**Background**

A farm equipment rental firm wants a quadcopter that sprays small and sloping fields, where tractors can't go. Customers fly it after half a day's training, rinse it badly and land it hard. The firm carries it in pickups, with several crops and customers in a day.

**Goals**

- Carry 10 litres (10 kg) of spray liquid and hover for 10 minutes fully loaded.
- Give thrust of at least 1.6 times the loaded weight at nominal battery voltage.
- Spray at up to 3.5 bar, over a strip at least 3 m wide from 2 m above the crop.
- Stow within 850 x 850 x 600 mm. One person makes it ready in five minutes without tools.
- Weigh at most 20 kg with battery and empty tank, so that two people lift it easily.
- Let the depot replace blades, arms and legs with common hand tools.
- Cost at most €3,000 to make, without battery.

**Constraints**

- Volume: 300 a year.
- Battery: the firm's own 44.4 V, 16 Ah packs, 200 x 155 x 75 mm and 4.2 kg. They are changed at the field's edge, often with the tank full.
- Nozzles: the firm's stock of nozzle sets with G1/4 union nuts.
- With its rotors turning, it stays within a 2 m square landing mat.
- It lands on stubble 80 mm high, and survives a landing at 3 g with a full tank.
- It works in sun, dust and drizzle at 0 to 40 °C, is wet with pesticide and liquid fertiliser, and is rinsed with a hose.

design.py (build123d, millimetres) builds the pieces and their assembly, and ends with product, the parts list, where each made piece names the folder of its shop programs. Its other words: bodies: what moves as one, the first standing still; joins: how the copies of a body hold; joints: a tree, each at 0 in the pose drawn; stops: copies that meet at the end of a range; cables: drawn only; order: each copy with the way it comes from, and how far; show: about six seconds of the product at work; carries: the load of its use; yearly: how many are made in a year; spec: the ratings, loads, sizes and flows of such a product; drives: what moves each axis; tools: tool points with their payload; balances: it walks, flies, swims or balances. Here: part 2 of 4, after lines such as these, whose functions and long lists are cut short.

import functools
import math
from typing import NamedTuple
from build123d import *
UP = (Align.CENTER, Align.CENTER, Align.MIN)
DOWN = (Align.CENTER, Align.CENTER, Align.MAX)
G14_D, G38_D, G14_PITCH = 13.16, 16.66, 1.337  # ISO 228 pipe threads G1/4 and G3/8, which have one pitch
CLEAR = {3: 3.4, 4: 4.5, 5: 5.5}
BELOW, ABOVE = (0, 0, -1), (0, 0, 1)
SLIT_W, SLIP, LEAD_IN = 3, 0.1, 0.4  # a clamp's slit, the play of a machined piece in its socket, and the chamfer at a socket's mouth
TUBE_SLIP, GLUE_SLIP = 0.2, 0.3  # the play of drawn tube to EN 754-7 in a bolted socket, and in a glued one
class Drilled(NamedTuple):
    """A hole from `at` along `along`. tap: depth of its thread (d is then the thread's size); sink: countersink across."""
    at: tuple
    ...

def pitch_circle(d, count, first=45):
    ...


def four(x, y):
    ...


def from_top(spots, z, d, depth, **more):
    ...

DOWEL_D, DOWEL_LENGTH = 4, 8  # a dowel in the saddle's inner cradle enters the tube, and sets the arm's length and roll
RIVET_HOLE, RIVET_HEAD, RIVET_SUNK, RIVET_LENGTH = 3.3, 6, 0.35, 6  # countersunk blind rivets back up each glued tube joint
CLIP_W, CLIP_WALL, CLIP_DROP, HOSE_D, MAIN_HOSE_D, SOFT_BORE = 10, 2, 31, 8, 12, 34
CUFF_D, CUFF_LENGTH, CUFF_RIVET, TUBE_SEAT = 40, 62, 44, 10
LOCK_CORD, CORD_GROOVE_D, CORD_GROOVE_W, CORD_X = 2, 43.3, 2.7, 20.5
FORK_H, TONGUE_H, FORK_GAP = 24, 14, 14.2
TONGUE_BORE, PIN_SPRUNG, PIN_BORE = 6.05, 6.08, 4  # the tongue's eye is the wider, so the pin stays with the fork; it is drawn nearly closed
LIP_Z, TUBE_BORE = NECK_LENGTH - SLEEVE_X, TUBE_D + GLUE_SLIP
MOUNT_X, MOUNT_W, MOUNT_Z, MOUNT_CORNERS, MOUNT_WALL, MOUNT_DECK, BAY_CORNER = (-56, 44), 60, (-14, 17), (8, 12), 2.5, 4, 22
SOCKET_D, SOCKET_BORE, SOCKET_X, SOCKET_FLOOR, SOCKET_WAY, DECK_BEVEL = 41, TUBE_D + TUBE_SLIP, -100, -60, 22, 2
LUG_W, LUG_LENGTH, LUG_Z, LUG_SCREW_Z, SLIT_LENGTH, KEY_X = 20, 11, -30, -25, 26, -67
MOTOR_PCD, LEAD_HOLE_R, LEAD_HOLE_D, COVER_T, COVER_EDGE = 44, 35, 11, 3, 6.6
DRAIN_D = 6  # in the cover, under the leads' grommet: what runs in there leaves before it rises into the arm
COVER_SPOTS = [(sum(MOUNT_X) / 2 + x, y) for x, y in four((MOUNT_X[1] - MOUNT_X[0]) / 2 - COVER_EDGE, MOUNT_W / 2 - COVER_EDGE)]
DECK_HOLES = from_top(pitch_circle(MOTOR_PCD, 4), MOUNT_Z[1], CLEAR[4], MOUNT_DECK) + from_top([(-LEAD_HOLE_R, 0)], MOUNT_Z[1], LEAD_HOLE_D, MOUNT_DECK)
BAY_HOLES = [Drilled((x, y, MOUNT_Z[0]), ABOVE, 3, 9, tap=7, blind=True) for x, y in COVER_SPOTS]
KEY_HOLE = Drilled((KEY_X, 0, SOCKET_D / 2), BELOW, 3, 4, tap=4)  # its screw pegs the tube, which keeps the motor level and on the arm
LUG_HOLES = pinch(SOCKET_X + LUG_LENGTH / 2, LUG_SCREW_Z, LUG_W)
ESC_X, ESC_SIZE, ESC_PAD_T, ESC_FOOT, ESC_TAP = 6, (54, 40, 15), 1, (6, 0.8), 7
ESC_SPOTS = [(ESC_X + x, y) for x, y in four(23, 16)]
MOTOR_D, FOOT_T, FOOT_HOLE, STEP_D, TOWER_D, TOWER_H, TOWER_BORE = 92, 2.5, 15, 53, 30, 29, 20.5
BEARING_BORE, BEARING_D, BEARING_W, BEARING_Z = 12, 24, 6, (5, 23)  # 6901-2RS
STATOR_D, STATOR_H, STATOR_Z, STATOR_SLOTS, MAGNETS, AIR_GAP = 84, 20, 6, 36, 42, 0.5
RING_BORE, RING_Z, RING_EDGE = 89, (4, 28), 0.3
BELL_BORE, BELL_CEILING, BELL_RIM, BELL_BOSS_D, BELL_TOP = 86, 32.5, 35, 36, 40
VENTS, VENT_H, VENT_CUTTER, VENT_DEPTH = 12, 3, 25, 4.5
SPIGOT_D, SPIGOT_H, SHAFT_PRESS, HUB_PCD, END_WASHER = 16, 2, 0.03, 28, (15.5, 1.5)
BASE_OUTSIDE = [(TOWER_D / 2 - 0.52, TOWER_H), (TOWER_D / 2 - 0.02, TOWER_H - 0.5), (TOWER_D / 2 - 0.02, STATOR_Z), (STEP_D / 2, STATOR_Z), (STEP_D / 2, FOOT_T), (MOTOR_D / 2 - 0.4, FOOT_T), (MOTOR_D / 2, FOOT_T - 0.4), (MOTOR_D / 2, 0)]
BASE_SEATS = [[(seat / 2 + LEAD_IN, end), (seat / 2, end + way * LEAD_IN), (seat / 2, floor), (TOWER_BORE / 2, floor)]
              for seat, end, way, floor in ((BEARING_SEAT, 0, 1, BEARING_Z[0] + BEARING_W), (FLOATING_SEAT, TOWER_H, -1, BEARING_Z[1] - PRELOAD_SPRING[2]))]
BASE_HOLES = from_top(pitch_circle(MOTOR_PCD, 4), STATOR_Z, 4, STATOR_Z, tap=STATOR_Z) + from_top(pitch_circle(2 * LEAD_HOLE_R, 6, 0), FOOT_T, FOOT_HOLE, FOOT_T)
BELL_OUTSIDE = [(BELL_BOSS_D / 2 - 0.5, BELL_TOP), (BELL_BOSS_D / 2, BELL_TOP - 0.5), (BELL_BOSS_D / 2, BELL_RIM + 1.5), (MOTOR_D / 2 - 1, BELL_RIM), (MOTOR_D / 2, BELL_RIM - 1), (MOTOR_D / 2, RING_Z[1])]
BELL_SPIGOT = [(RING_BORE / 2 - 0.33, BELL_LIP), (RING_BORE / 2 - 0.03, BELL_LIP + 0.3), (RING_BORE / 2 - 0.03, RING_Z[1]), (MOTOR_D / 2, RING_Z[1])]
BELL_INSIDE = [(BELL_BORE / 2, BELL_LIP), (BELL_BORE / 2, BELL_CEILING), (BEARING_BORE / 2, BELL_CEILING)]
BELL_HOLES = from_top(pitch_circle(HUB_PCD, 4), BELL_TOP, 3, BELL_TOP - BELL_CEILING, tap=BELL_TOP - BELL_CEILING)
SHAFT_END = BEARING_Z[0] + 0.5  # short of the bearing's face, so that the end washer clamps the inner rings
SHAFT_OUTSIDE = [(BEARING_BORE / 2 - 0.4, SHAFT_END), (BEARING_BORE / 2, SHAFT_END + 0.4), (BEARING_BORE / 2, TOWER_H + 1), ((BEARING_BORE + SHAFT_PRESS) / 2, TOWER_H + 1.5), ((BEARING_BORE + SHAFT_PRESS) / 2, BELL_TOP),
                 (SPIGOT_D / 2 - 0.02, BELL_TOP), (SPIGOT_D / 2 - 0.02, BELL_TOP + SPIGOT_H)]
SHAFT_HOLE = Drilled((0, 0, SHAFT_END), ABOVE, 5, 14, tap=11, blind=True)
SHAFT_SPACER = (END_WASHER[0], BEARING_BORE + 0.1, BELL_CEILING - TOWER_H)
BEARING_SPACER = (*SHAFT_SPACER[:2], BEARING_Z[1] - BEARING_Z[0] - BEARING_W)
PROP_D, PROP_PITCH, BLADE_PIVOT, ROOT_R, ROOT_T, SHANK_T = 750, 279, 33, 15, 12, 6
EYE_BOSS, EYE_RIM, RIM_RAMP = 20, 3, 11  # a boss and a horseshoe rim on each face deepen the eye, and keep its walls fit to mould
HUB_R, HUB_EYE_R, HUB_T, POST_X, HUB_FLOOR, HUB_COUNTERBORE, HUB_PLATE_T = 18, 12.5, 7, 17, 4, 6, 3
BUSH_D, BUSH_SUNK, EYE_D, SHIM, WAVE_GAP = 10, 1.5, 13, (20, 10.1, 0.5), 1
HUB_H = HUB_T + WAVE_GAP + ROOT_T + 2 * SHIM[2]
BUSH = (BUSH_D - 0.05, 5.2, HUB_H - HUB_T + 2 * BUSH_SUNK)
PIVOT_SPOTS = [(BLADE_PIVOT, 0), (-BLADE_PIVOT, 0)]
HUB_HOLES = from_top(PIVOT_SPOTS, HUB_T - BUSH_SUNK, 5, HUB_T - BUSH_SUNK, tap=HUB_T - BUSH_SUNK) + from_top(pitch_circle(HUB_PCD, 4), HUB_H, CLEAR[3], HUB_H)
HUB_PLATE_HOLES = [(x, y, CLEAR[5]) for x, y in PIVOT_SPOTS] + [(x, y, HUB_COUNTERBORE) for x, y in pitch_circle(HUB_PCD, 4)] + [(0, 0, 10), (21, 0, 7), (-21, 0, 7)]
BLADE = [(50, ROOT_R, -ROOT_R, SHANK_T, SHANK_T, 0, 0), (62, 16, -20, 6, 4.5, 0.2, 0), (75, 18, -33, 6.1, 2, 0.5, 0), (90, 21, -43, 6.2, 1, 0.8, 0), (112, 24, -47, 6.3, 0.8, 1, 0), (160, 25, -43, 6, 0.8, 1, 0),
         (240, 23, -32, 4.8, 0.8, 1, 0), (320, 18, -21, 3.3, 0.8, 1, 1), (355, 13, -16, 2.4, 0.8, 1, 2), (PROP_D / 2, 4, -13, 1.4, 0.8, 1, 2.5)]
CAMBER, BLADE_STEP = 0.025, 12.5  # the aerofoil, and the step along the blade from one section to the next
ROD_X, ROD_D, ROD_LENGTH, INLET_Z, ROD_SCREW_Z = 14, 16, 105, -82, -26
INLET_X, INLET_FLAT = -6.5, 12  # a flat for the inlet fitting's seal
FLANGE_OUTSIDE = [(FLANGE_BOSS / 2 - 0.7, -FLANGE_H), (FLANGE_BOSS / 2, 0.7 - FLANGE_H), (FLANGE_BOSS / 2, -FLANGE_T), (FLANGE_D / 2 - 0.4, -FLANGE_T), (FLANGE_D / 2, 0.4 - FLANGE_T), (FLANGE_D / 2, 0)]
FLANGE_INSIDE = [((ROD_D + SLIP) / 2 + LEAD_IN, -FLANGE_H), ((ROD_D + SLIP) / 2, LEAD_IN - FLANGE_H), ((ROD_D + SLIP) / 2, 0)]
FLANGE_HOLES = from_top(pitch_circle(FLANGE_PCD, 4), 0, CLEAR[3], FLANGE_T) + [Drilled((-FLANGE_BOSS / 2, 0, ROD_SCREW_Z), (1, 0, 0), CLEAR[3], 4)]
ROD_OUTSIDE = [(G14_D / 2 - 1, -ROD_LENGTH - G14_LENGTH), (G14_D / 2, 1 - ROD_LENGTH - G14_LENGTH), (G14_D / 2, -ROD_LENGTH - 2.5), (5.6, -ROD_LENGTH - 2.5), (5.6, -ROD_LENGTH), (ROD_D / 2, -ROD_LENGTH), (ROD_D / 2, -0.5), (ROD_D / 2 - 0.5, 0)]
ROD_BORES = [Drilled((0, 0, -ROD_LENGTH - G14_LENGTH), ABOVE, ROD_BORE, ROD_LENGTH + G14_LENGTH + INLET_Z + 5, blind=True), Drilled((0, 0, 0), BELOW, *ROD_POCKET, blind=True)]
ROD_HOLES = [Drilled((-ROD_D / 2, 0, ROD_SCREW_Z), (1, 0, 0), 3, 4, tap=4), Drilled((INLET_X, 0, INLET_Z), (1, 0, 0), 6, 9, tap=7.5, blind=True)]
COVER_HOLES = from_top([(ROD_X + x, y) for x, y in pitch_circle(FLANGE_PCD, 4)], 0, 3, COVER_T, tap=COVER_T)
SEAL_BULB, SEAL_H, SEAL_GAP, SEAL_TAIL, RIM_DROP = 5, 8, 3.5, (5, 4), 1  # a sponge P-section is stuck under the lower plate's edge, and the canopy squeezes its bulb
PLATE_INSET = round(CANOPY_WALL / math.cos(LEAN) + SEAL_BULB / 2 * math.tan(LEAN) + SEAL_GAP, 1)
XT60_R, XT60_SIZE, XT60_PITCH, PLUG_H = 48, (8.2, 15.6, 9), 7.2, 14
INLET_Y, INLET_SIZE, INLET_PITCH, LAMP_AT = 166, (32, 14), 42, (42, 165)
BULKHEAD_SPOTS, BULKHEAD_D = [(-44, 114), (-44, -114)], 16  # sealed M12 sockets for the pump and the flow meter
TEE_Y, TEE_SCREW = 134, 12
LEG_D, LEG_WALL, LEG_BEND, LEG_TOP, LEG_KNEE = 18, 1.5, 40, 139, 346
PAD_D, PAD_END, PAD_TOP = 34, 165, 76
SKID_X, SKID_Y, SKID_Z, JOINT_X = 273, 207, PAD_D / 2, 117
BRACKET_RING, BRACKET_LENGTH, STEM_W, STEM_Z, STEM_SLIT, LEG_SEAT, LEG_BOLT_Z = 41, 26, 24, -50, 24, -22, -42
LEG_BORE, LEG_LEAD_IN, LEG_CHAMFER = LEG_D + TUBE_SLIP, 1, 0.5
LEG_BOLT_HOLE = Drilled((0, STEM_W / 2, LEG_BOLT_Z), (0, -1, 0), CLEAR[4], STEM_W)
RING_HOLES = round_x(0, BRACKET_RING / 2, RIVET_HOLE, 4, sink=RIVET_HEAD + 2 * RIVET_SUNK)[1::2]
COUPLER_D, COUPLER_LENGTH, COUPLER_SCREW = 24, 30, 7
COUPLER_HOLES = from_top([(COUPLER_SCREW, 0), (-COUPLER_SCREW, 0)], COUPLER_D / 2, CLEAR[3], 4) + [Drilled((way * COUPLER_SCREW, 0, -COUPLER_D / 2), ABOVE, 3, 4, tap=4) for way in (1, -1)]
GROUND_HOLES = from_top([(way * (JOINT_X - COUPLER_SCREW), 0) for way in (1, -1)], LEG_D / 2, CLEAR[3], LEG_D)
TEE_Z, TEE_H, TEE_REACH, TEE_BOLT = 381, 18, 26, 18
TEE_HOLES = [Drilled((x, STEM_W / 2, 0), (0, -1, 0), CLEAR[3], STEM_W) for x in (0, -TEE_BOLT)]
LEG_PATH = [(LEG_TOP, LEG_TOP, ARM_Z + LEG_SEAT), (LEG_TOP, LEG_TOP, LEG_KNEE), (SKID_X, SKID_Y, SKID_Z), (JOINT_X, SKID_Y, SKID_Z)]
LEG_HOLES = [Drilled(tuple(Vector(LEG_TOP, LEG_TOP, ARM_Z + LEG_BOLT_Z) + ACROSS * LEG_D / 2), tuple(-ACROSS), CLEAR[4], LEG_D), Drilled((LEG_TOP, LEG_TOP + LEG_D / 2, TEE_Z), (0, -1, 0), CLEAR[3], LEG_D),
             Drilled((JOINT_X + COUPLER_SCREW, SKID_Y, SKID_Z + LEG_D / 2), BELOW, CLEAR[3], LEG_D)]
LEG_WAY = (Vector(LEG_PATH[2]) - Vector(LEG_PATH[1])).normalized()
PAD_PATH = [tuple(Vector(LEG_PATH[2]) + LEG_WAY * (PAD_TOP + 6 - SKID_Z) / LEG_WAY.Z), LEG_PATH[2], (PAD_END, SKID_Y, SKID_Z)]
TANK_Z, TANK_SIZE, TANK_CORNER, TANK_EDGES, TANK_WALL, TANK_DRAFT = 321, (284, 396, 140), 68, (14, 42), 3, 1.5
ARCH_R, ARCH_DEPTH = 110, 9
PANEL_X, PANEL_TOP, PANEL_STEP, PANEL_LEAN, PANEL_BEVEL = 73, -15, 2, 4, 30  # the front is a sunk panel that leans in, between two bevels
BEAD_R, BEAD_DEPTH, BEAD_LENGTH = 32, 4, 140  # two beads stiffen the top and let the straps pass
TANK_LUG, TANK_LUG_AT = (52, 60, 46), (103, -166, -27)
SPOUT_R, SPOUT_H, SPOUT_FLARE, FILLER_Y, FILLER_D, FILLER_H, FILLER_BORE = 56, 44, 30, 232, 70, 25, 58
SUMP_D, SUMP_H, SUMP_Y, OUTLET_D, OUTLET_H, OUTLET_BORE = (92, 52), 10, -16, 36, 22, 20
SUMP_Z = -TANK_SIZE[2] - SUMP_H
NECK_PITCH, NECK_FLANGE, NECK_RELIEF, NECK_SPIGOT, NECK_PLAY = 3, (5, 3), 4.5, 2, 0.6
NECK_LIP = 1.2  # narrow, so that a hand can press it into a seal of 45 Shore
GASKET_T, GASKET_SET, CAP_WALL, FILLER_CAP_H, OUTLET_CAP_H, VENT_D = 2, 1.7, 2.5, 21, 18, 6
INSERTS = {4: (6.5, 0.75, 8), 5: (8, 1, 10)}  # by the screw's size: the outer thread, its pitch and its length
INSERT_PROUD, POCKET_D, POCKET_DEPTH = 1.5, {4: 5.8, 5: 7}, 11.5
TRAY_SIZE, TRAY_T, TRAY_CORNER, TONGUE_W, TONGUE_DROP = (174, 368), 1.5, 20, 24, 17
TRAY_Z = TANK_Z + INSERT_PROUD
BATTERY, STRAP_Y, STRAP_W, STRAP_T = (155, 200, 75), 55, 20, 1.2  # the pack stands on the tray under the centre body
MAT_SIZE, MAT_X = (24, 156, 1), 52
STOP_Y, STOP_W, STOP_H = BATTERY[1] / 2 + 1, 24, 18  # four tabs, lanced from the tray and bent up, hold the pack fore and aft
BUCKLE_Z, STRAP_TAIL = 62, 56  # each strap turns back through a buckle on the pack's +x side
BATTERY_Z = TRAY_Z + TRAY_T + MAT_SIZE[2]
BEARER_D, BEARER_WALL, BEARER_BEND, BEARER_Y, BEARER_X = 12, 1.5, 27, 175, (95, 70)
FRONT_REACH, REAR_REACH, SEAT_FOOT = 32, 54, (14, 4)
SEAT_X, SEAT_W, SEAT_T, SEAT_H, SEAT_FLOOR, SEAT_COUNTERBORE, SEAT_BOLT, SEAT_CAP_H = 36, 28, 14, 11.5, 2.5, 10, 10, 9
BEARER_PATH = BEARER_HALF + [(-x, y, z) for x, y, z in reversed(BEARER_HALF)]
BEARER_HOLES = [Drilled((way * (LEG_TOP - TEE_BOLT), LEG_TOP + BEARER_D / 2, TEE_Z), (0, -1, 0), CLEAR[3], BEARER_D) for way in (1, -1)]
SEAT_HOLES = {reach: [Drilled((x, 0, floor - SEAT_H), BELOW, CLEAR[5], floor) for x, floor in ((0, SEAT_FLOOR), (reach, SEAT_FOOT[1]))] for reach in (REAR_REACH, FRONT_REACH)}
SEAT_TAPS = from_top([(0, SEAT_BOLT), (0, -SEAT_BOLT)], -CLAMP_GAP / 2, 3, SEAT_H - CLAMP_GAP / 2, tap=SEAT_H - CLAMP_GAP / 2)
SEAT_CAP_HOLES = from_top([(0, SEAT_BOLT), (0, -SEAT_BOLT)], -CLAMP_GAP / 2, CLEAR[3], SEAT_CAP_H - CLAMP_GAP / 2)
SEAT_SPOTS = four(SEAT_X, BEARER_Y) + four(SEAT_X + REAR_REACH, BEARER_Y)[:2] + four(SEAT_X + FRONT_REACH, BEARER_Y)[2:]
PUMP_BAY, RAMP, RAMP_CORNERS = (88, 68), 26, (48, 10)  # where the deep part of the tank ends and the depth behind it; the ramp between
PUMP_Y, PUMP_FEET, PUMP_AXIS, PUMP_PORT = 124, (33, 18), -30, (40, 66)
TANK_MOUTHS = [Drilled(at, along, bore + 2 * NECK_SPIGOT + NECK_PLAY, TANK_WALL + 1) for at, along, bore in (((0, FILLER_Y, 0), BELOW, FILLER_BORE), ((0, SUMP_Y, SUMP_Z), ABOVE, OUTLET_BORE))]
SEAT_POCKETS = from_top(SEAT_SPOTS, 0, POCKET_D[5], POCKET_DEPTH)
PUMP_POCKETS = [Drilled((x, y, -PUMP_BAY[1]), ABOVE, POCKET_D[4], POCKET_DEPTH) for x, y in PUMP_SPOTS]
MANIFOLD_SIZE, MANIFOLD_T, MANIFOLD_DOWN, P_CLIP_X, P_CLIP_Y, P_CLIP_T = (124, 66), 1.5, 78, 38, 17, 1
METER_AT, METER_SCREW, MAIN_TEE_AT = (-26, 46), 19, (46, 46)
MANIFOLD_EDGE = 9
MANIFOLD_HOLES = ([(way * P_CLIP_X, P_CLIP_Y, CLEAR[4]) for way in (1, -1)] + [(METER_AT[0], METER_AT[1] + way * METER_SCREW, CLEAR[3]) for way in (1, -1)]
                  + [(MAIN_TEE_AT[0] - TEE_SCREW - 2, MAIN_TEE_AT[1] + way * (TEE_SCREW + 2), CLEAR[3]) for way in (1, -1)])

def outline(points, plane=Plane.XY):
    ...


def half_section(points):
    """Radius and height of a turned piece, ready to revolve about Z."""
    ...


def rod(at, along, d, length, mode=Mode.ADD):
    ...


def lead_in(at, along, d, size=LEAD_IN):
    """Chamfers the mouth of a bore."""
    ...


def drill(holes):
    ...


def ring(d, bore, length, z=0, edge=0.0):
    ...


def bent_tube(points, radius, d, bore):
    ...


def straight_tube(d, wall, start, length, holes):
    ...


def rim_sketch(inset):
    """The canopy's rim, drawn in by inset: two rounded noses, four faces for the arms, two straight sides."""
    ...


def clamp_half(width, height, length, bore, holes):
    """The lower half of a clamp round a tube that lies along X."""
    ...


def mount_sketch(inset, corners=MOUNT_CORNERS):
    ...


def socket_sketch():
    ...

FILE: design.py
def make_motor_mount():
    with BuildPart() as mount:
        extrude(Pos(0, 0, MOUNT_Z[0]) * mount_sketch(0), MOUNT_Z[1] - MOUNT_Z[0])
        extrude(socket_sketch(), MOUNT_X[0] - SOCKET_X, dir=(1, 0, 0))
        with Locations((SOCKET_X + LUG_LENGTH, 0, -SOCKET_D / 2)):
            Box(-SOCKET_X, MOUNT_W, 20, align=(Align.MIN, Align.CENTER, Align.MAX), mode=Mode.SUBTRACT)
        extrude(Pos(0, 0, MOUNT_Z[0]) * mount_sketch(MOUNT_WALL, (BAY_CORNER, BAY_CORNER)), MOUNT_Z[1] - MOUNT_Z[0] - MOUNT_DECK, mode=Mode.SUBTRACT)
        revolve(outline([(SOCKET_X, 0), (SOCKET_X, SOCKET_BORE / 2 + LEAD_IN), (SOCKET_X + LEAD_IN, SOCKET_BORE / 2), (SOCKET_FLOOR, SOCKET_BORE / 2), (SOCKET_FLOOR, 0)]), Axis.X, mode=Mode.SUBTRACT)
        rod((SOCKET_FLOOR, 0, 0), (1, 0, 0), SOCKET_WAY, 12, Mode.SUBTRACT)
        with BuildSketch():
            with Locations((SOCKET_X, 0)):
                SlotOverall(2 * SLIT_LENGTH, SLIT_W)
        extrude(amount=LUG_Z, mode=Mode.SUBTRACT)
        with BuildSketch(Plane.YZ):
            with Locations((MOUNT_W / 2, MOUNT_Z[1]), (-MOUNT_W / 2, MOUNT_Z[1])):
                RegularPolygon(DECK_BEVEL, 4)
        extrude(amount=-MOUNT_X[0], both=True, mode=Mode.SUBTRACT)
        drill([*DECK_HOLES, *BAY_HOLES, KEY_HOLE, *LUG_HOLES])
    return mount.part


def make_mount_cover():
    with BuildPart() as cover:
        with BuildSketch():
            add(mount_sketch(0.3))
            with Locations(*COVER_SPOTS, *ESC_SPOTS):
                Circle(CLEAR[3] / 2, mode=Mode.SUBTRACT)
            with Locations((-LEAD_HOLE_R, 0)):
                Circle(DRAIN_D / 2, mode=Mode.SUBTRACT)
        extrude(amount=-COVER_T)
        drill(COVER_HOLES)
    return cover.part


def make_thermal_pad():
    """Its corners leave room for the controller's feet, and its holes for the tips of the flange's screws."""
    with BuildPart() as pad:
        with BuildSketch():
            with Locations((ESC_X, 0)):
                Rectangle(*ESC_SIZE[:2])
            with Locations(*ESC_SPOTS):
                RectangleRounded(9, 9, 1, mode=Mode.SUBTRACT)
            with Locations(*[hole.at for hole in COVER_HOLES]):
                Circle(2.5, mode=Mode.SUBTRACT)
        extrude(amount=ESC_PAD_T)
    return pad.part


def make_rod_flange():
    with BuildPart() as flange:
        revolve(half_section([*reversed(FLANGE_INSIDE), *FLANGE_OUTSIDE]))
        drill(FLANGE_HOLES)
    return flange.part


def make_drop_rod():
    with BuildPart() as drop:
        revolve(half_section([(0, ROD_OUTSIDE[0][1]), *ROD_OUTSIDE, (0, 0)]))
        with Locations((INLET_X, 0, INLET_Z)):
            Box(ROD_D, ROD_D, INLET_FLAT, align=(Align.MAX, Align.CENTER, Align.CENTER), mode=Mode.SUBTRACT)
        drill(ROD_BORES + ROD_HOLES)
    return drop.part


# ---- Motor and propeller

def make_motor_base():
    with BuildPart() as base:
        revolve(half_section([*BASE_OUTSIDE, *BASE_SEATS[0], *reversed(BASE_SEATS[1])]))
        drill(BASE_HOLES)
    return base.part


def make_bell():
    with BuildPart() as bell:
        revolve(half_section([*BELL_OUTSIDE, *reversed(BELL_SPIGOT[:-1]), *BELL_INSIDE, (BEARING_BORE / 2, BELL_TOP - 0.4), (BEARING_BORE / 2 + 0.4, BELL_TOP)]))
        with Locations((0, 0, BELL_CEILING)):
            with PolarLocations((MOTOR_D + VENT_CUTTER) / 2 - VENT_DEPTH, VENTS):
                Cylinder(VENT_CUTTER / 2, VENT_H, align=DOWN, mode=Mode.SUBTRACT)
        drill(BELL_HOLES)
    return bell.part


def make_rotor_ring():
    return ring(MOTOR_D, RING_BORE, RING_Z[1] - RING_Z[0], RING_Z[0], RING_EDGE)


def make_motor_shaft():
    with BuildPart() as shaft:
        revolve(half_section([(0, SHAFT_END), *SHAFT_OUTSIDE, (0, BELL_TOP + SPIGOT_H)]))
        drill([SHAFT_HOLE])
    return shaft.part


def make_shaft_spacer():
    return ring(*SHAFT_SPACER)


def make_bearing_spacer():
    return ring(*BEARING_SPACER)


def make_end_washer():
    return ring(END_WASHER[0], CLEAR[5], END_WASHER[1])


def make_blade_bush():
    return ring(*BUSH)


def make_blade_sleeve():
    return ring(EYE_D, BUSH_D, ROOT_T, -ROOT_T / 2)


HUB_SLOPE = math.asin((HUB_R - HUB_EYE_R) / BLADE_PIVOT)
POST_Y = (HUB_R - POST_X * math.sin(HUB_SLOPE)) / math.cos(HUB_SLOPE)
BLADE_STOP = math.degrees(math.atan2(POST_Y, POST_X - BLADE_PIVOT) - math.asin(ROOT_R / math.hypot(POST_Y, POST_X - BLADE_PIVOT)))


def hub_sketch():
    """A wide middle and two pivot eyes, joined by tangents."""
    s, c = math.sin(HUB_SLOPE), math.cos(HUB_SLOPE)
    with BuildSketch() as sketch:
        with BuildLine():
            for way in (1, -1):
                ThreePointArc((-HUB_R * s, way * HUB_R * c), (0, way * HUB_R), (HUB_R * s, way * HUB_R * c))
                ThreePointArc((way * (BLADE_PIVOT + HUB_EYE_R * s), HUB_EYE_R * c), (way * (BLADE_PIVOT + HUB_EYE_R), 0), (way * (BLADE_PIVOT + HUB_EYE_R * s), -HUB_EYE_R * c))
            for x, y in four(1, 1):
                Line((x * HUB_R * s, y * HUB_R * c), (x * (BLADE_PIVOT + HUB_EYE_R * s), y * HUB_EYE_R * c))
        make_face()
    return sketch.sketch


def make_hub():
    with BuildPart() as hub:
        extrude(hub_sketch(), HUB_H, dir=ABOVE)
        with Locations(*[(way * (POST_X + HUB_R), 0, HUB_T) for way in (1, -1)]):
            Box(2 * HUB_R, 3 * HUB_R, HUB_H, align=UP, mode=Mode.SUBTRACT)
        Cylinder(SPIGOT_D / 2, HUB_H, align=UP, mode=Mode.SUBTRACT)
        lead_in((0, 0, 0), ABOVE, SPIGOT_D)
        drill(HUB_HOLES + from_top(pitch_circle(HUB_PCD, 4), HUB_H, HUB_COUNTERBORE, HUB_H - HUB_FLOOR) + from_top(PIVOT_SPOTS, HUB_T, BUSH_D, BUSH_SUNK))
    return hub.part


def make_hub_plate():
    with BuildPart() as plate:
        extrude(hub_sketch(), HUB_PLATE_T, dir=ABOVE)
        drill([Drilled((x, y, 0), ABOVE, d, HUB_PLATE_T) for x, y, d in HUB_PLATE_HOLES])
        drill(from_top(PIVOT_SPOTS, BUSH_SUNK, BUSH_D, BUSH_SUNK))
    return plate.part


def blade_rows():
    """The blade's table at even steps, on curves that never overshoot it."""
    rates = [[(v - u) / (b[0] - a[0]) for u, v in zip(a, b)] for a, b in zip(BLADE, BLADE[1:])]
    slopes = [rates[0], *([2 * p * q / (p + q) if p * q > 0 else 0 for p, q in zip(a, b)] for a, b in zip(rates, rates[1:])), rates[-1]]
    rows = []
    for i in range(round((BLADE[-1][0] - BLADE[0][0]) / BLADE_STEP) + 1):
        r = BLADE[0][0] + i * BLADE_STEP
        k = max(j for j in range(len(BLADE) - 1) if BLADE[j][0] <= r)
        h = BLADE[k + 1][0] - BLADE[k][0]
        t = (r - BLADE[k][0]) / h
        rows.append([(1 + 2 * t) * (1 - t) ** 2 * a + t * (1 - t) ** 2 * h * p + t * t * (3 - 2 * t) * b + t * t * (t - 1) * h * q for a, b, p, q in zip(BLADE[k], BLADE[k + 1], slopes[k], slopes[k + 1])])
    return rows


def camber_line(row):
    """Points from leading to trailing edge on the middle of a blade's section, each with its half thickness."""
    r, lead, trail, thick, land, share, rise = row
    slope, points = share * PROP_PITCH / (2 * math.pi * r), []
    for u in (0, 0.03, 0.1, 0.2, 0.33, 0.5, 0.67, 0.84, 1):
        y = lead + u * (trail - lead)
        z = rise + y * slope + share * CAMBER * (lead - trail) * 4 * u * (1 - u)
        points.append((Vector(r - BLADE_PIVOT, -y, z), (land + (thick - land) * 2.6 * math.sqrt(u) * (1 - u)) / 2))
    return points


def blade_section(row):
    line, steps = camber_line(row), [0, 0.05, 0.12, 0.22, 0.34, 0.5, 0.67, 0.84, 1]
    top, bottom = ([p + Vector(0, 0, way * half) for p, half in line] for way in (1, -1))
    return Face(Wire([Edge.make_spline(top, parameters=steps), Edge.make_line(top[-1], bottom[-1]), Edge.make_spline(bottom, parameters=steps), Edge.make_line(bottom[0], top[0])]))


def make_blade_cw():
    """A folding blade along +x from its pivot, which turns clockwise seen from above."""
    shank = BLADE[0][0] - BLADE_PIVOT
    with BuildPart() as part:
        with BuildSketch():
            Circle(ROOT_R)
            Rectangle(shank, 2 * ROOT_R, align=(Align.MIN, Align.CENTER))
        extrude(amount=ROOT_T / 2, both=True)
        for way in (1, -1):
            extrude(outline([(shank, way * SHANK_T / 2), (shank, way * ROOT_T / 2), (shank - RIM_RAMP, way * ROOT_T / 2)], Plane.XZ), ROOT_R, both=True, mode=Mode.SUBTRACT)
            with BuildSketch(Plane.XY.offset(way * SHANK_T / 2)):
                SlotCenterPoint((shank / 2, 0), (shank, 0), 2 * (ROOT_R - EYE_RIM))
            extrude(amount=way * ROOT_T, mode=Mode.SUBTRACT)
        Cylinder(EYE_BOSS / 2, ROOT_T)
        Cylinder(EYE_D / 2, ROOT_T, mode=Mode.SUBTRACT)
        loft([blade_section(row) for row in blade_rows()])
    return part.part


def make_blade_ccw():
    with BuildPart() as blade:
        add(mirror(make_blade_cw(), Plane.XZ, mode=Mode.PRIVATE))
    return blade.part


# ---- Landing gear

def make_leg_bracket():
    with BuildPart() as bracket:
        with BuildSketch(Plane.YZ) as sketch:
            Circle(BRACKET_RING / 2)
            Rectangle(STEM_W, -STEM_Z, align=(Align.CENTER, Align.MAX))
            fillet(sketch.vertices().filter_by(lambda v: STEM_Z + 1 < v.Y < -1), 6.2)
            Circle(TUBE_BORE / 2, mode=Mode.SUBTRACT)
            with Locations((0, STEM_Z)):
                SlotOverall(2 * STEM_SLIT, SLIT_W, rotation=90, mode=Mode.SUBTRACT)
        extrude(amount=BRACKET_LENGTH / 2, both=True)
        for way in (1, -1):
            lead_in((way * BRACKET_LENGTH / 2, 0, 0), (-way, 0, 0), TUBE_BORE)
        rod((0, 0, STEM_Z), ABOVE, LEG_BORE, LEG_SEAT - STEM_Z, Mode.SUBTRACT)
        lead_in((0, 0, STEM_Z), ABOVE, LEG_BORE, LEG_LEAD_IN)
        drill([LEG_BOLT_HOLE, *RING_HOLES])
    return bracket.part


def make_leg_right():
    """The leg under arm 1, where it stands; the one under arm 3 is the same piece."""
    with BuildPart() as leg:
        add(bent_tube(LEG_PATH, LEG_BEND, LEG_D, LEG_D - 2 * LEG_WALL))
        chamfer([end.outer_wire().edge() for end in leg.faces().filter_by(GeomType.PLANE)], LEG_CHAMFER)
        drill(LEG_HOLES)
    return leg.part


def make_leg_left():
    with BuildPart() as leg:
        add(mirror(make_leg_right(), Plane.YZ, mode=Mode.PRIVATE))
    return leg.part


PAD_PLANE = Plane(LEG_PATH[2], x_dir=(-1, 0, 0), z_dir=Vector(-1, 0, 0).cross(-LEG_WAY))
PAD_LINE = [tuple(PAD_PLANE.to_local_coords(Vector(p))) for p in PAD_PATH]


def make_corner_pad():
    return bent_tube(PAD_LINE, LEG_BEND, PAD_D, LEG_D)


def make_ground_tube():
    return straight_tube(LEG_D, LEG_WALL, -JOINT_X, 2 * JOINT_X, GROUND_HOLES)


COUPLER_OUTSIDE = [(COUPLER_D / 2 - 1.5, COUPLER_LENGTH / 2), (COUPLER_D / 2, COUPLER_LENGTH / 2 - 3), (COUPLER_D / 2, 3 - COUPLER_LENGTH / 2), (COUPLER_D / 2 - 1.5, -COUPLER_LENGTH / 2)]
COUPLER_INSIDE = [(LEG_BORE / 2 + wider, x) for wider, x in ((LEAD_IN, COUPLER_LENGTH / 2), (0, COUPLER_LENGTH / 2 - LEAD_IN), (0, LEAD_IN - COUPLER_LENGTH / 2), (LEAD_IN, -COUPLER_LENGTH / 2))]


def make_skid_coupler():
    with BuildPart() as coupler:
        revolve(outline([(x, r) for r, x in (*COUPLER_OUTSIDE, *reversed(COUPLER_INSIDE))]), Axis.X)
        drill(COUPLER_HOLES)
    return coupler.part


def make_bearer_tee():
    with BuildPart() as tee:
        with BuildSketch() as sketch:
            Circle(STEM_W / 2)
            Rectangle(TEE_REACH, STEM_W, align=(Align.MAX, Align.CENTER))
            fillet(sketch.vertices().group_by(Axis.X)[0], 3)
            Circle(LEG_BORE / 2, mode=Mode.SUBTRACT)
        extrude(amount=TEE_H / 2, both=True)
        rod((-TEE_REACH, 0, 0), (1, 0, 0), BEARER_D + TUBE_SLIP, TEE_REACH, Mode.SUBTRACT)
        for way in (1, -1):
            lead_in((0, 0, way * TEE_H / 2), (0, 0, -way), LEG_BORE)
        lead_in((-TEE_REACH, 0, 0), (1, 0, 0), BEARER_D + TUBE_SLIP)
        drill(TEE_HOLES)
    return tee.part


def make_bearer():
    with BuildPart() as bearer:
        add(bent_tube(BEARER_PATH, BEARER_BEND, BEARER_D, BEARER_D - 2 * BEARER_WALL))
        drill(BEARER_HOLES)
    return bearer.part


def make_tank_seat(reach):
    with BuildPart() as seat:
        add(clamp_half(SEAT_W, SEAT_H, SEAT_T, BEARER_D, []))
        with BuildSketch(Plane.XY.offset(-SEAT_H)) as foot:
            Rectangle(SEAT_T, SEAT_W)
            SlotCenterPoint((reach / 2, 0), (reach, 0), SEAT_FOOT[0])
            fillet(foot.vertices().filter_by(lambda v: abs(v.X - SEAT_T / 2) < 0.01 and abs(v.Y) < SEAT_W / 2 - 1), 5.2)
        extrude(amount=SEAT_FOOT[1])
        drill(SEAT_HOLES[reach] + SEAT_TAPS)
        rod(SEAT_HOLES[reach][0].at, ABOVE, SEAT_COUNTERBORE, SEAT_H, Mode.SUBTRACT)
    return seat.part


def make_seat_cap():
    return clamp_half(SEAT_W, SEAT_CAP_H, SEAT_T, BEARER_D, SEAT_CAP_HOLES)

# ---- Tank

@functools.cache
def tank_body(inset):
    """The closed tank as a solid, inset from its skin."""
    width, length, height = TANK_SIZE
    (rear, shallow), ends = PUMP_BAY, length / 2 + 10
    with BuildPart() as tub:
        with BuildSketch(Plane.XY.offset(-inset)):
            RectangleRounded(width - 2 * inset, length - 2 * inset, TANK_CORNER - inset)
        extrude(amount=-height, taper=TANK_DRAFT)
        with BuildSketch(Plane.YZ) as side:
            add(outline([(-ends, 10), (-ends, -height), (rear - RAMP, -height), (rear, -shallow), (ends, -shallow), (ends, 10)]))
            for y, radius in zip((rear - RAMP, rear), RAMP_CORNERS):
                fillet([v for v in side.vertices() if abs(v.X - y) < 0.01], radius)
            if inset:
                offset(amount=-inset)
        extrude(amount=width, both=True, mode=Mode.INTERSECT)
        fillet([e for f in tub.faces() if f.normal_at().Z < -0.2 for e in f.edges() if abs((e % 0.5).X) < 0.99 or abs(e.center().Y) > length / 2 - 10], TANK_EDGES[1] - inset)
        fillet(tub.edges().group_by(Axis.Z)[-1], TANK_EDGES[0] - inset)
    with BuildPart() as lug:
        with Locations(TANK_LUG_AT):
            Box(*[size - 2 * inset for size in TANK_LUG])
        fillet(lug.edges(), 10 - inset)
    with BuildPart() as spout:
        with BuildSketch(Plane.XY.offset(-inset)) as plan:
            apex, root = FILLER_Y + (SPOUT_R - inset) / math.sin(math.radians(SPOUT_FLARE)), BEARER_Y - 15
            add(outline([(0, apex), *[(way * (apex - root) * math.tan(math.radians(SPOUT_FLARE)), root) for way in (-1, 1)]]))
            fillet(plan.vertices().sort_by(Axis.Y)[-1], SPOUT_R - inset)
        extrude(amount=2 * inset - SPOUT_H, taper=TANK_DRAFT)
        for level, radius in ((0, 24), (-1, 10)):
            fillet([e for e in spout.edges().group_by(Axis.Z)[level] if e.center().Y > root + 5], radius - inset)
    with BuildPart() as panel:
        front, bevel, lean = -length / 2, math.tan(math.radians(PANEL_BEVEL)), math.tan(math.radians(PANEL_LEAN))
        with BuildSketch():
            add(outline([(x * (PANEL_X - y / bevel), front + y) for x, y in ((-1, -5), (1, -5), (1, 20), (-1, 20))]))
            if inset:
                offset(amount=inset)
        extrude(amount=-height)
        with BuildSketch(Plane.YZ):
            step = (front + PANEL_STEP, PANEL_TOP - PANEL_STEP)
            add(outline([(front - 10, PANEL_TOP), (front - 10, step[1] - height), (step[0] + height * lean, step[1] - height), step, (front, PANEL_TOP)]))
            if inset:
                offset(amount=inset)
        extrude(amount=width, both=True, mode=Mode.INTERSECT)
    with BuildPart() as tank:
        add([tub.part, lug.part, spout.part])
        add(panel.part, mode=Mode.SUBTRACT)
        rod((0, -length / 2, ARCH_DEPTH + 4 - height - ARCH_R), (0, 1, -0.1), 2 * (ARCH_R + inset), length / 2, Mode.SUBTRACT)
        for y in (STRAP_Y, -STRAP_Y):
            with BuildSketch(Plane.XY.offset(BEAD_R - BEAD_DEPTH), mode=Mode.PRIVATE) as bead:
                SlotCenterToCenter(BEAD_LENGTH, 2 * (BEAD_R + inset))
                split(bisect_by=Plane.XZ)
            revolve(Pos(0, y) * bead.sketch, Axis((0, y, BEAD_R - BEAD_DEPTH), (1, 0, 0)), mode=Mode.SUBTRACT)
        slope = (SUMP_D[0] - SUMP_D[1]) / 2 / SUMP_H
        floor = SUMP_D[1] / 2 - inset * (math.hypot(1, slope) - slope)
        with Locations((0, SUMP_Y, SUMP_Z + inset)):
            Cone(floor, floor + slope * (SUMP_H + 6), SUMP_H + 6, align=UP)
        for pocket in SEAT_POCKETS + PUMP_POCKETS:
            add(Plane(pocket.at, z_dir=pocket.along).location * make_puck(pocket.d + 2 * inset, pocket.depth + inset, 1 + inset), mode=Mode.SUBTRACT)
    return tank.part


def make_tank():
    with BuildPart() as tank:
        add(tank_body(0))
        add(tank_body(TANK_WALL), mode=Mode.SUBTRACT)
        drill(TANK_MOUTHS)
    return tank.part


def neck_outside(d, height, bore):
    """From the mouth: thread, relief, the flange that is spin-welded to the tank at z = 0, and the spigot that centres it."""
    r, (wide, thick), spigot = d / 2, NECK_FLANGE, bore / 2 + NECK_SPIGOT
    return [(r - 1.5, height), (r, height - 1.5), (r, thick + NECK_RELIEF), (r - 2, thick + NECK_RELIEF), (r - 2, thick), (r + wide, thick), (r + wide, 0), (spigot, 0), (spigot, -TANK_WALL)]


def neck_flare(d, height, bore):
    """From the lip down to the bore, at 45 degrees."""
    lip = d / 2 - 1.5 - NECK_LIP
    return [(lip, height), (bore / 2, height - lip + bore / 2)]


def neck(d, height, bore):
    with BuildPart() as part:
        revolve(half_section([*reversed(neck_flare(d, height, bore)), *neck_outside(d, height, bore), (bore / 2, -TANK_WALL)]))
    return part.part


def make_filler_neck():
    return neck(FILLER_D, FILLER_H, FILLER_BORE)


def make_outlet_neck():
    return neck(OUTLET_D, OUTLET_H, OUTLET_BORE)


def screw_cap(d, height, ribs, bore):
    """A ribbed cap over a neck of diameter d, open toward -z, with its seat at z = 0; bore: at the seat and at the mouth."""
    r = d / 2 + CAP_WALL
    with BuildPart() as cap:
        revolve(half_section([(0, 0), (bore[0] / 2, 0), (bore[1] / 2, CAP_WALL - height), (r + 0.3, CAP_WALL - height), (r - 0.1, CAP_WALL - 1.5), (r - 1.6, CAP_WALL), (0, CAP_WALL)]))
        with Locations((0, 0, CAP_WALL - height)):
            with PolarLocations(r - 0.2, ribs):
                Cone(1.6, 1.2, height - 3, align=UP)
    return cap.part


def make_filler_cap(bore=(FILLER_D, FILLER_D)):
    with BuildPart() as cap:
        add(screw_cap(FILLER_D, FILLER_CAP_H, 24, bore))
        rod((0, 0, 0), ABOVE, VENT_D, CAP_WALL, Mode.SUBTRACT)
    return cap.part


OUTLET_BOSS = 10
OUTLET_TAP = Drilled((0, 0, OUTLET_BOSS), BELOW, G14_D, OUTLET_BOSS, tap=OUTLET_BOSS)


def outlet_cap_body(bore=(OUTLET_D, OUTLET_D)):
    with BuildPart() as cap:
        add(screw_cap(OUTLET_D, OUTLET_CAP_H, 12, bore))
        Cone(9.7, 9.5, OUTLET_BOSS, align=UP)
    return cap.part


def make_outlet_cap():
    with BuildPart() as cap:
        add(outlet_cap_body())
        drill([OUTLET_TAP])
    return cap.part


def make_filler_gasket():
    return ring(FILLER_D - 0.4, FILLER_BORE, GASKET_T)


TRAY_BEND, LANCE_GAP = 2 * TRAY_T, 2
STOP_ROOT = STOP_Y + TRAY_T + TRAY_BEND  # where a tab leaves the flat; its window lies under the pack
SLOT_GRID, SLOT_SIZE = (13, 80, 10, 4), (56, 5)


def tray_sketch():
    """The flat of the battery tray: an ear under each rear foot, drain slots, the tabs' windows, strap slots and the holes of the tank's screws."""
    with BuildSketch() as sketch:
        Rectangle(*TRAY_SIZE)
        chamfer(sketch.vertices().group_by(Axis.Y)[0], TRAY_CORNER)
        fillet(sketch.vertices(), 12)
        with Locations((0, BEARER_Y)):
            SlotCenterToCenter(2 * (SEAT_X + REAR_REACH), TRAY_SIZE[1] - 2 * BEARER_Y)
        for slot in (place.position for place in GridLocations(*SLOT_GRID)):
            short = 24 * (abs(slot.Y) > STOP_Y and abs(slot.X) > MAT_X - STOP_W / 2 - 2 * LANCE_GAP)
            with Locations((slot.X, slot.Y + math.copysign(short / 2, slot.Y))):
                SlotOverall(SLOT_SIZE[0] - short, SLOT_SIZE[1], rotation=90, mode=Mode.SUBTRACT)
        window = STOP_H + 2 * TRAY_BEND
        with Locations(*four(MAT_X, STOP_ROOT - window / 2)):
            Rectangle(STOP_W + 2 * LANCE_GAP, window, mode=Mode.SUBTRACT)
        with Locations(*four(BATTERY[0] / 2 + 1, STRAP_Y)):
            SlotOverall(STRAP_W + 6, 4, rotation=90, mode=Mode.SUBTRACT)
        with Locations(*SEAT_SPOTS):
            Circle(CLEAR[5] / 2, mode=Mode.SUBTRACT)
    return sketch.sketch


TONGUE_Y = -TANK_SIZE[1] / 2 - 0.5  # inner face of the tongue that locates the tray on the tank's nose


def make_battery_tray():
    with BuildPart() as tray:
        extrude(tray_sketch(), TRAY_T, dir=ABOVE)
        with BuildSketch(Plane.YZ) as tongue:
            add(outline([(-TRAY_SIZE[1] / 2, 0), (-TRAY_SIZE[1] / 2, TRAY_T), (TONGUE_Y - TRAY_T, TRAY_T), (TONGUE_Y - TRAY_T, -TONGUE_DROP), (TONGUE_Y, -TONGUE_DROP), (TONGUE_Y, 0)]))
            fillet(tongue.vertices().sort_by_distance((TONGUE_Y, 0, 0))[0], TRAY_BEND)
            fillet(tongue.vertices().sort_by_distance((TONGUE_Y - TRAY_T, TRAY_T, 0))[0], TRAY_BEND + TRAY_T)
        extrude(amount=TONGUE_W / 2, both=True)
        with BuildSketch(Plane.YZ.offset(MAT_X), Plane.YZ.offset(-MAT_X)) as stop:
            add(outline([(STOP_Y, 0), (STOP_ROOT + 1, 0), (STOP_ROOT + 1, TRAY_T), (STOP_Y + TRAY_T, TRAY_T), (STOP_Y + TRAY_T, STOP_H), (STOP_Y, STOP_H)]))
            fillet(stop.vertices().sort_by_distance((STOP_Y + TRAY_T, TRAY_T, 0))[0], TRAY_BEND)
            fillet(stop.vertices().sort_by_distance((STOP_Y, 0, 0))[0], TRAY_BEND + TRAY_T)
            mirror(about=Plane.YZ)
        extrude(amount=STOP_W / 2, both=True)
    return tray.part


def make_battery_mat():
    with BuildPart() as mat:
        with BuildSketch():
            RectangleRounded(*MAT_SIZE[:2], 4)
        extrude(amount=MAT_SIZE[2])
    return mat.part


def make_manifold_plate():
    with BuildPart() as plate:
        with BuildSketch():
            with Locations((0, MANIFOLD_EDGE)):
                RectangleRounded(*MANIFOLD_SIZE, 8, align=(Align.CENTER, Align.MIN))
        extrude(amount=MANIFOLD_T)
        drill([Drilled((x, y, 0), ABOVE, d, MANIFOLD_T) for x, y, d in MANIFOLD_HOLES])
    return plate.part


# ---- Bought parts

HEADS = {"ISO4762": {3: (5.5, 3), 4: (7, 4), 5: (8.5, 5)}, "ISO7380": {3: (5.7, 1.65), 4: (7.6, 2.2), 5: (9.5, 2.75)}}
LOCKNUTS = {3: (5.5, 2.4, 4), 4: (7, 3.2, 5)}
BEARING_SPLIT, PLUG_GRIP = 15.8, 0.04


@functools.cache
def make_screw(standard, d, length):
    across, high = HEADS[standard][d]
    r, tip = across / 2, [(0, -length), (0.4 * d, -length), (d / 2, 0.1 * d - length)]
    head = {"ISO4762": [(d / 2, 0), (r, 0), (r, 0.9 * high), (0.9 * r, high), (0, high)],
            "ISO7380": [(d / 2, 0), (r, 0), (r, 0.15 * high), (0.75 * r, 0.7 * high), (0.45 * r, high), (0, high)]}[standard]
    with BuildPart() as screw:
        revolve(half_section(tip + head))
        with BuildSketch(Plane.XY.offset(head[-1][1])):
            RegularPolygon(d * (0.4 if standard == "ISO4762" else 0.31), 6, major_radius=False)
        extrude(amount=-0.55 * high, mode=Mode.SUBTRACT)
    return screw.part


def hexagon(across_flats, z, high):
    with BuildSketch(Plane.XY.offset(z)) as sketch:
        RegularPolygon(across_flats / 2, 6, major_radius=False)
    extrude(sketch.sketch, high)


def block(size, corner, at=(0, 0, 0), mode=Mode.ADD):
    with BuildSketch(Plane(at), mode=Mode.PRIVATE) as sketch:
        RectangleRounded(size[0], size[1], corner)
    extrude(sketch.sketch, size[2], mode=mode)


@functools.cache
def make_locknut(d):
    flats, body, high = LOCKNUTS[d]
    with BuildPart() as nut:
        hexagon(flats, 0, body)
        Cylinder(0.46 * flats, high, align=UP)
        Cylinder(d / 2, high, align=UP, mode=Mode.SUBTRACT)
    return nut.part


def make_pivot_pin():
    with BuildPart() as pin:
        add(ring(PIN_SPRUNG, PIN_BORE, FORK_H, edge=0.4))
    return pin.part


def make_dowel():
    with BuildPart() as pin:
        Cylinder(DOWEL_D / 2, DOWEL_LENGTH, align=UP)
        chamfer(pin.edges().filter_by(GeomType.CIRCLE), 0.5)
    return pin.part


def make_rim_seal():
    """The tail lies under the plate. The bulb is drawn at its free size, and the canopy presses it a third flat."""
    with BuildPart() as seal:
        with BuildSketch():
            add(rim_sketch(PLATE_INSET - SEAL_BULB))
            add(rim_sketch(PLATE_INSET), mode=Mode.SUBTRACT)
        extrude(amount=SEAL_H, dir=ABOVE)
        fillet(seal.edges().filter_by(Axis.Z, reverse=True), 0.4 * SEAL_BULB)
        with BuildSketch():
            add(rim_sketch(PLATE_INSET - SEAL_GAP / 2))
            add(rim_sketch(PLATE_INSET + SEAL_TAIL[0]), mode=Mode.SUBTRACT)
        extrude(amount=SEAL_TAIL[1], dir=ABOVE)
    return seal.part


def make_rivet():
    """The bulb that setting raises behind the tube's wall is left off."""
    r = RIVET_HOLE / 2
    with BuildPart() as rivet:
        revolve(half_section([(0.9, 0), (RIVET_HEAD / 2, 0), (r, r - RIVET_HEAD / 2), (r, -RIVET_LENGTH), (0, -RIVET_LENGTH), (0, -1), (0.9, -1)]))
    return rivet.part


def make_lock_ring():
    with BuildPart() as seal:
        Torus((CUFF_D + LOCK_CORD) / 2, LOCK_CORD / 2)
    return seal.part


def make_spacer(length, stud):
    with BuildPart() as spacer:
        hexagon(5.5, 0, length)
        if stud:
            Cylinder(1.5, stud, align=DOWN)
        rod((0, 0, length), BELOW, 3, min(length, 10), Mode.SUBTRACT)
    return spacer.part


def make_stator():
    """36 wound teeth on a spoked carrier."""
    r = STATOR_D / 2
    with BuildPart() as stator:
        with BuildSketch(Plane.XY.offset(STATOR_Z)):
            Circle(r)
            Circle(r - 1.2, mode=Mode.SUBTRACT)
            with PolarLocations(r, STATOR_SLOTS, 180 / STATOR_SLOTS):
                Rectangle(4, 1.8, mode=Mode.SUBTRACT)
            with PolarLocations(r - 6.7, STATOR_SLOTS):
                Rectangle(12, 2.6)
            Circle(r - 12)
            Circle(r - 15.5, mode=Mode.SUBTRACT)
            with PolarLocations(r / 2, 4):
                Rectangle(11, 4)
            Circle(TOWER_D / 2 + 2.5)
            Circle(TOWER_D / 2, mode=Mode.SUBTRACT)
        extrude(amount=STATOR_H)
        with Locations((0, 0, STATOR_Z + STATOR_H / 2)):
            with PolarLocations(r - 6.5, STATOR_SLOTS):
                Box(9, 4.6, STATOR_H + 5)
    return stator.part


def make_magnet_ring():
    bore = STATOR_D / 2 + AIR_GAP
    with BuildPart() as magnets:
        with BuildSketch(Plane.XY.offset(STATOR_Z)):
            Circle(RING_BORE / 2 - 0.03)
            Circle(bore, mode=Mode.SUBTRACT)
            with PolarLocations(bore, MAGNETS):
                Rectangle(3, 1, mode=Mode.SUBTRACT)
        extrude(amount=STATOR_H)
    return magnets.part


def make_module(size, corner=3):
    with BuildPart() as module:
        block(size, corner)
        chamfer(module.edges().group_by(Axis.Z)[-1], 1)
    return module.part


def make_speed_controller():
    with BuildPart() as controller:
        add(Pos(ESC_X, 0, ESC_FOOT[1]) * make_module(ESC_SIZE, 4))
        with Locations(*ESC_SPOTS):
            Cylinder(ESC_FOOT[0] / 2, ESC_FOOT[1], align=UP)
            Cylinder(1.5, ESC_TAP, align=UP, mode=Mode.SUBTRACT)
    return controller.part


CONTROLLER_SIZE, SIGNAL_PLUG, SIGNAL_SUNK, PORT_H = (40, 58, 17), (9, 8, 4), 5, 8
# Sockets for the four speed controllers; pump and lamp; flow meter, satellite and radio receivers; power module
PORTS = [Pos(x, y, PORT_H) * Rot(0, 0, 0 if x > 0 else 180) for x, y in four(CONTROLLER_SIZE[0] / 2, CONTROLLER_SIZE[0] / 2)]
PORTS += [Pos(x, way * CONTROLLER_SIZE[1] / 2, PORT_H) * Rot(0, 0, way * 90) for x, way in ((-8, 1), (8, 1), (-10, -1), (0, -1), (10, -1))] + [Pos(-CONTROLLER_SIZE[0] / 2, 0, PORT_H) * Rot(0, 0, 180)]


def make_flight_controller():
    with BuildPart() as controller:
        add(make_module(CONTROLLER_SIZE))
        with Locations(*PORTS):
            Box(2 * SIGNAL_SUNK, *SIGNAL_PLUG[1:], mode=Mode.SUBTRACT)
    return controller.part


def make_signal_plug():
    with BuildPart() as plug:
        with Locations((-SIGNAL_SUNK, 0, 0)):
            Box(SIGNAL_PLUG[0], SIGNAL_PLUG[1] + PLUG_GRIP, SIGNAL_PLUG[2] + PLUG_GRIP, align=(Align.MIN, Align.CENTER, Align.CENTER))
    return plug.part


def make_receiver():
    with BuildPart() as receiver:
        add(make_module(RECEIVER))
        for side in (1, -1):
            rod((side * 7, 6 - RECEIVER[1] / 2, RECEIVER[2] - 2), (side * 0.2, 0, 1), 2, 32)
    return receiver.part


def make_puck(d, high, edge=4):
    with BuildPart() as puck:
        Cylinder(d / 2, high, align=UP)
        fillet(puck.edges().group_by(Axis.Z)[-1], edge)
    return puck.part


def make_power_socket(size):
    with BuildPart() as socket:
        block(size, 2)
        block((size[0] - 2, size[1] - 2, size[2] - 2), 1, (0, 0, 2), Mode.SUBTRACT)
    return socket.part


def make_power_plug(size):
    with BuildPart() as plug:
        block((*size[:2], PLUG_H), 2)
        block((size[0] - 2 + PLUG_GRIP, size[1] - 2 + PLUG_GRIP, size[2] - 2), 1, (0, 0, 2 - size[2]))
    return plug.part


M12_D, M12_FACE, M12_GRIP, M12_AXIS, M12_REACH, BULKHEAD_TOP, BULKHEAD_NUT = 12, -11, 7, -29, 24, 10, 3  # M12 connectors to IEC 61076-2-101


def make_bulkhead_socket():
    with BuildPart() as socket:
        hexagon(19, -3, 3)
        rod((0, 0, 0), ABOVE, BULKHEAD_D, BULKHEAD_TOP)
        rod((0, 0, 0), BELOW, 15, -M12_FACE)
        rod((0, 0, M12_FACE), ABOVE, M12_D, M12_GRIP + 1, Mode.SUBTRACT)
    return socket.part


def make_bulkhead_nut():
    with BuildPart() as nut:
        hexagon(19, 0, BULKHEAD_NUT)
        Cylinder(BULKHEAD_D / 2, BULKHEAD_NUT, align=UP, mode=Mode.SUBTRACT)
    return nut.part


def make_bulkhead_plug():
    with BuildPart() as plug:
        rod((0, 0, M12_FACE), ABOVE, M12_D, M12_GRIP)
        rod((0, 0, M12_FACE), BELOW, 15, 9)
        rod((0, 0, M12_FACE), BELOW, 13, M12_FACE - M12_AXIS + 6)
        rod((0, 0, M12_AXIS), (-1, 0, 0), 10, M12_REACH)
    return plug.part


INLET_DROP, INLET_TOP, INLET_FLANGE, BATTERY_PLUG_H = 10, 14, 3, 20


def make_battery_socket():
    with BuildPart() as socket:
        block((*INLET_SIZE, INLET_DROP + INLET_TOP), 3.2, (0, 0, -INLET_DROP))
        block((INLET_PITCH + 10, INLET_SIZE[1] + 4, INLET_FLANGE), 4)
        block((INLET_SIZE[0] - 3, INLET_SIZE[1] - 3, 12), 2, (0, 0, -INLET_DROP), Mode.SUBTRACT)
        drill(from_top([(way * INLET_PITCH / 2, 0) for way in (1, -1)], INLET_FLANGE, CLEAR[3], INLET_FLANGE))
    return socket.part


def make_battery_plug():
    with BuildPart() as plug:
        block((*INLET_SIZE, BATTERY_PLUG_H), 3.2, (0, 0, -BATTERY_PLUG_H))
        block((INLET_SIZE[0] - 3 + PLUG_GRIP, INLET_SIZE[1] - 3 + PLUG_GRIP, 12), 2)
    return plug.part


def make_grommet(hole, panel):
    r = hole / 2
    with BuildPart() as grommet:
        revolve(half_section([(r - 2, -2), (r - 0.3, -2), (r + 0.7, 0), (r, 0), (r, panel), (r + 1.5, panel), (r + 1.5, panel + 1.5), (r - 2, panel + 1.5)]))
    return grommet.part


def make_battery():
    with BuildPart() as battery:
        Box(*BATTERY, align=UP)
        fillet(battery.edges(), 6)
    return battery.part


def make_strap():
    with BuildPart() as strap:
        for grow, mode in ((STRAP_T, Mode.ADD), (0, Mode.SUBTRACT)):
            with BuildSketch(Plane.XZ) as loop:
                with Locations((0, -grow)):
                    Rectangle(BATTERY[0] + 2 * grow, BATTERY_Z + BATTERY[2] - TRAY_Z + 2 * grow, align=(Align.CENTER, Align.MIN))
                fillet(loop.vertices().group_by(Axis.Y)[-1], 6 + grow)
                fillet(loop.vertices().group_by(Axis.Y)[0], 0.8 + grow)
            extrude(amount=STRAP_W / 2, both=True, mode=mode)
        with Locations((BATTERY[0] / 2 + STRAP_T, 0, BUCKLE_Z)):
            Box(STRAP_T, STRAP_W, STRAP_TAIL, align=(Align.MIN, Align.CENTER, Align.MAX))
            Box(3, STRAP_W + 6, 12, align=(Align.MIN, Align.CENTER, Align.MIN))
    return strap.part


def make_tank_nut(d):
    r, length = INSERTS[d][0] / 2, INSERTS[d][2]
    with BuildPart() as nut:
        revolve(half_section([(d / 2, INSERT_PROUD), (r + 2, INSERT_PROUD), (r + 2, 0), (r, 0), (r, -length), (d / 2, -length)]))
    return nut.part


def make_vent_valve():
    with BuildPart() as valve:
        revolve(half_section([(VENT_D / 2 - 1.2, -3), (VENT_D / 2 - 0.3, -3), (VENT_D / 2 + 0.7, 0), (VENT_D / 2, 0), (VENT_D / 2, CAP_WALL), (6, CAP_WALL), (5, CAP_WALL + 2), (VENT_D / 2 - 1.2, CAP_WALL + 2)]))
    return valve.part


def cage(d, top, bottom, ribs):
    """A mesh cup that hangs from top: its ribs and floor are drawn, and the mesh between them is left off."""
    with BuildPart(mode=Mode.PRIVATE) as cup:
        revolve(half_section([(d / 2, top), (d / 2, bottom), (0, bottom), (0, bottom + 1), (d / 2 - 1, bottom + 1), (d / 2 - 1, top)]))
        with Locations((0, 0, (top + bottom) / 2)):
            with PolarLocations(d / 2, ribs):
                Box(d / 4, 0.7 * d * math.sin(math.pi / ribs), top - bottom - 6, mode=Mode.SUBTRACT)
    add(cup.part)


def make_strainer():
    """A coarse thimble that stands up through the sump's sediment; its rubber rim seals the outlet cap."""
    with BuildPart() as strainer:
        add(ring(OUTLET_D - 0.4, OUTLET_BORE - 5, GASKET_T))
        cage(OUTLET_BORE - 3, 0, -48, 4)
    return strainer.part


def make_filler_basket():
    """From the neck's mouth; its rim lies in the neck's flare."""
    r, (lip, _), (_, foot) = FILLER_BORE / 2, *neck_flare(FILLER_D, 0, FILLER_BORE)
    with BuildPart() as basket:
        revolve(half_section([(lip - 0.6, -0.6), (r - 0.5, foot - 0.5), (r - 0.5, foot - 1), (r - 1.5, foot - 1), (r - 1.5, -0.6)]))
        cage(FILLER_BORE - 1, foot - 1, -55, 6)
    return basket.part


ELBOW_Z, ELBOW_REACH = 17, 26


def make_elbow():
    with BuildPart() as elbow:
        rod((0, 0, 0), BELOW, G14_D, 8)
        hexagon(17, 0, 6)
        rod((0, 0, 6), ABOVE, 17, ELBOW_Z + 4)
        rod((0, 0, ELBOW_Z), (1, 0, 0), 19, ELBOW_REACH - 3)
        rod((0, 0, ELBOW_Z), (1, 0, 0), 16, ELBOW_REACH)
        rod((0, 0, -8), ABOVE, 8.5, ELBOW_Z + 12, Mode.SUBTRACT)
        rod((0, 0, ELBOW_Z), (1, 0, 0), 9, ELBOW_REACH, Mode.SUBTRACT)
    return elbow.part


TEE_RUN, TEE_STEM, EAR_T, METER_REACH, PUSH_DEPTH = 22, 26, 4, 32, 16
METER_AXIS = MAIN_HOSE_D / 2 + 3.5  # in line with the main tee's stem
LINK_LENGTH = MAIN_TEE_AT[0] - TEE_STEM - METER_AT[0] - METER_REACH + 2 * PUSH_DEPTH


def make_push_tee(stem_hose):
    """A push-fit tee lying on z = 0: 8 mm ends along Y, the stem toward -x, and a web with two screw holes."""
    axis, screw = stem_hose / 2 + 3.5, TEE_SCREW + (stem_hose - HOSE_D) / 2
    with BuildPart() as tee:
        for along, hose, reach in (((0, 1, 0), HOSE_D, TEE_RUN), ((0, -1, 0), HOSE_D, TEE_RUN), ((-1, 0, 0), stem_hose, TEE_STEM)):
            rod((0, 0, axis), along, hose + 6, reach - 3)
            rod((0, 0, axis), along, hose + 4, reach)
        block((screw + 4, 2 * screw + 8, EAR_T), 3.5, (-screw / 2 - 2, 0, 0))
        rod((0, -TEE_RUN, axis), (0, 1, 0), HOSE_D - 2, 2 * TEE_RUN, Mode.SUBTRACT)
        rod((0, 0, axis), (-1, 0, 0), stem_hose - 3, TEE_STEM, Mode.SUBTRACT)
        rod((-TEE_STEM, 0, axis), (1, 0, 0), stem_hose, PUSH_DEPTH, Mode.SUBTRACT)
        drill(from_top([(-screw, screw), (-screw, -screw)], EAR_T, CLEAR[3], EAR_T))
    return tee.part


def make_flow_meter():
    with BuildPart() as meter:
        block((12, 2 * METER_SCREW + 10, EAR_T), 5)
        Cylinder(15, 22, align=UP)
        block((16, 14, 4), 2, (0, 0, 22))
        rod((-METER_REACH, 0, METER_AXIS), (1, 0, 0), 16, 2 * METER_REACH)
        rod((-METER_REACH, 0, METER_AXIS), (1, 0, 0), 9, 2 * METER_REACH, Mode.SUBTRACT)
        rod((METER_REACH, 0, METER_AXIS), (-1, 0, 0), MAIN_HOSE_D, PUSH_DEPTH, Mode.SUBTRACT)
        drill(from_top([(0, METER_SCREW), (0, -METER_SCREW)], EAR_T, CLEAR[3], EAR_T))
    return meter.part


def make_p_clip():
    r = LEG_D / 2
    with BuildPart() as clip:
        with BuildSketch(Plane.YZ):
            Circle(r + P_CLIP_T)
            with Locations((0, r + P_CLIP_T)):
                Rectangle(P_CLIP_Y + 6, 2 * P_CLIP_T, align=(Align.MIN, Align.MAX))
            Circle(r - 0.02, mode=Mode.SUBTRACT)
        extrude(amount=6, both=True)
        drill(from_top([(0, P_CLIP_Y)], r + P_CLIP_T, CLEAR[4], 2 * P_CLIP_T))
    return clip.part


PUMP_FOOT_T, PUMP_NOSE = 3, -28


def make_pump_case():
    with BuildPart() as pump:
        block((2 * PUMP_FEET[0] + 14, 2 * PUMP_FEET[1] + 14, PUMP_FOOT_T), 6, (0, 0, -PUMP_FOOT_T))
        block((26, 2 * PUMP_FEET[1] + 10, 12), 3, (0, 0, -13))
        rod((0, PUMP_NOSE, PUMP_AXIS), (0, 1, 0), 47, 62)
        block((52, 56, 50), 7, (0, PUMP_PORT[1] - 6, PUMP_AXIS - 25))
        rod((-PUMP_PORT[0], PUMP_PORT[1], PUMP_AXIS), (1, 0, 0), G38_D, 2 * PUMP_PORT[0])
        rod((-PUMP_PORT[0], PUMP_PORT[1], PUMP_AXIS), (1, 0, 0), 9, 2 * PUMP_PORT[0], Mode.SUBTRACT)
        for y, d, length in ((0, 8, 57), (3, 42, 34), (57, 24, 14)):
            rod((0, PUMP_NOSE + y, PUMP_AXIS), (0, 1, 0), d, length, Mode.SUBTRACT)
        drill(from_top(four(*PUMP_FEET), 0, CLEAR[4], PUMP_FOOT_T))
    return pump.part
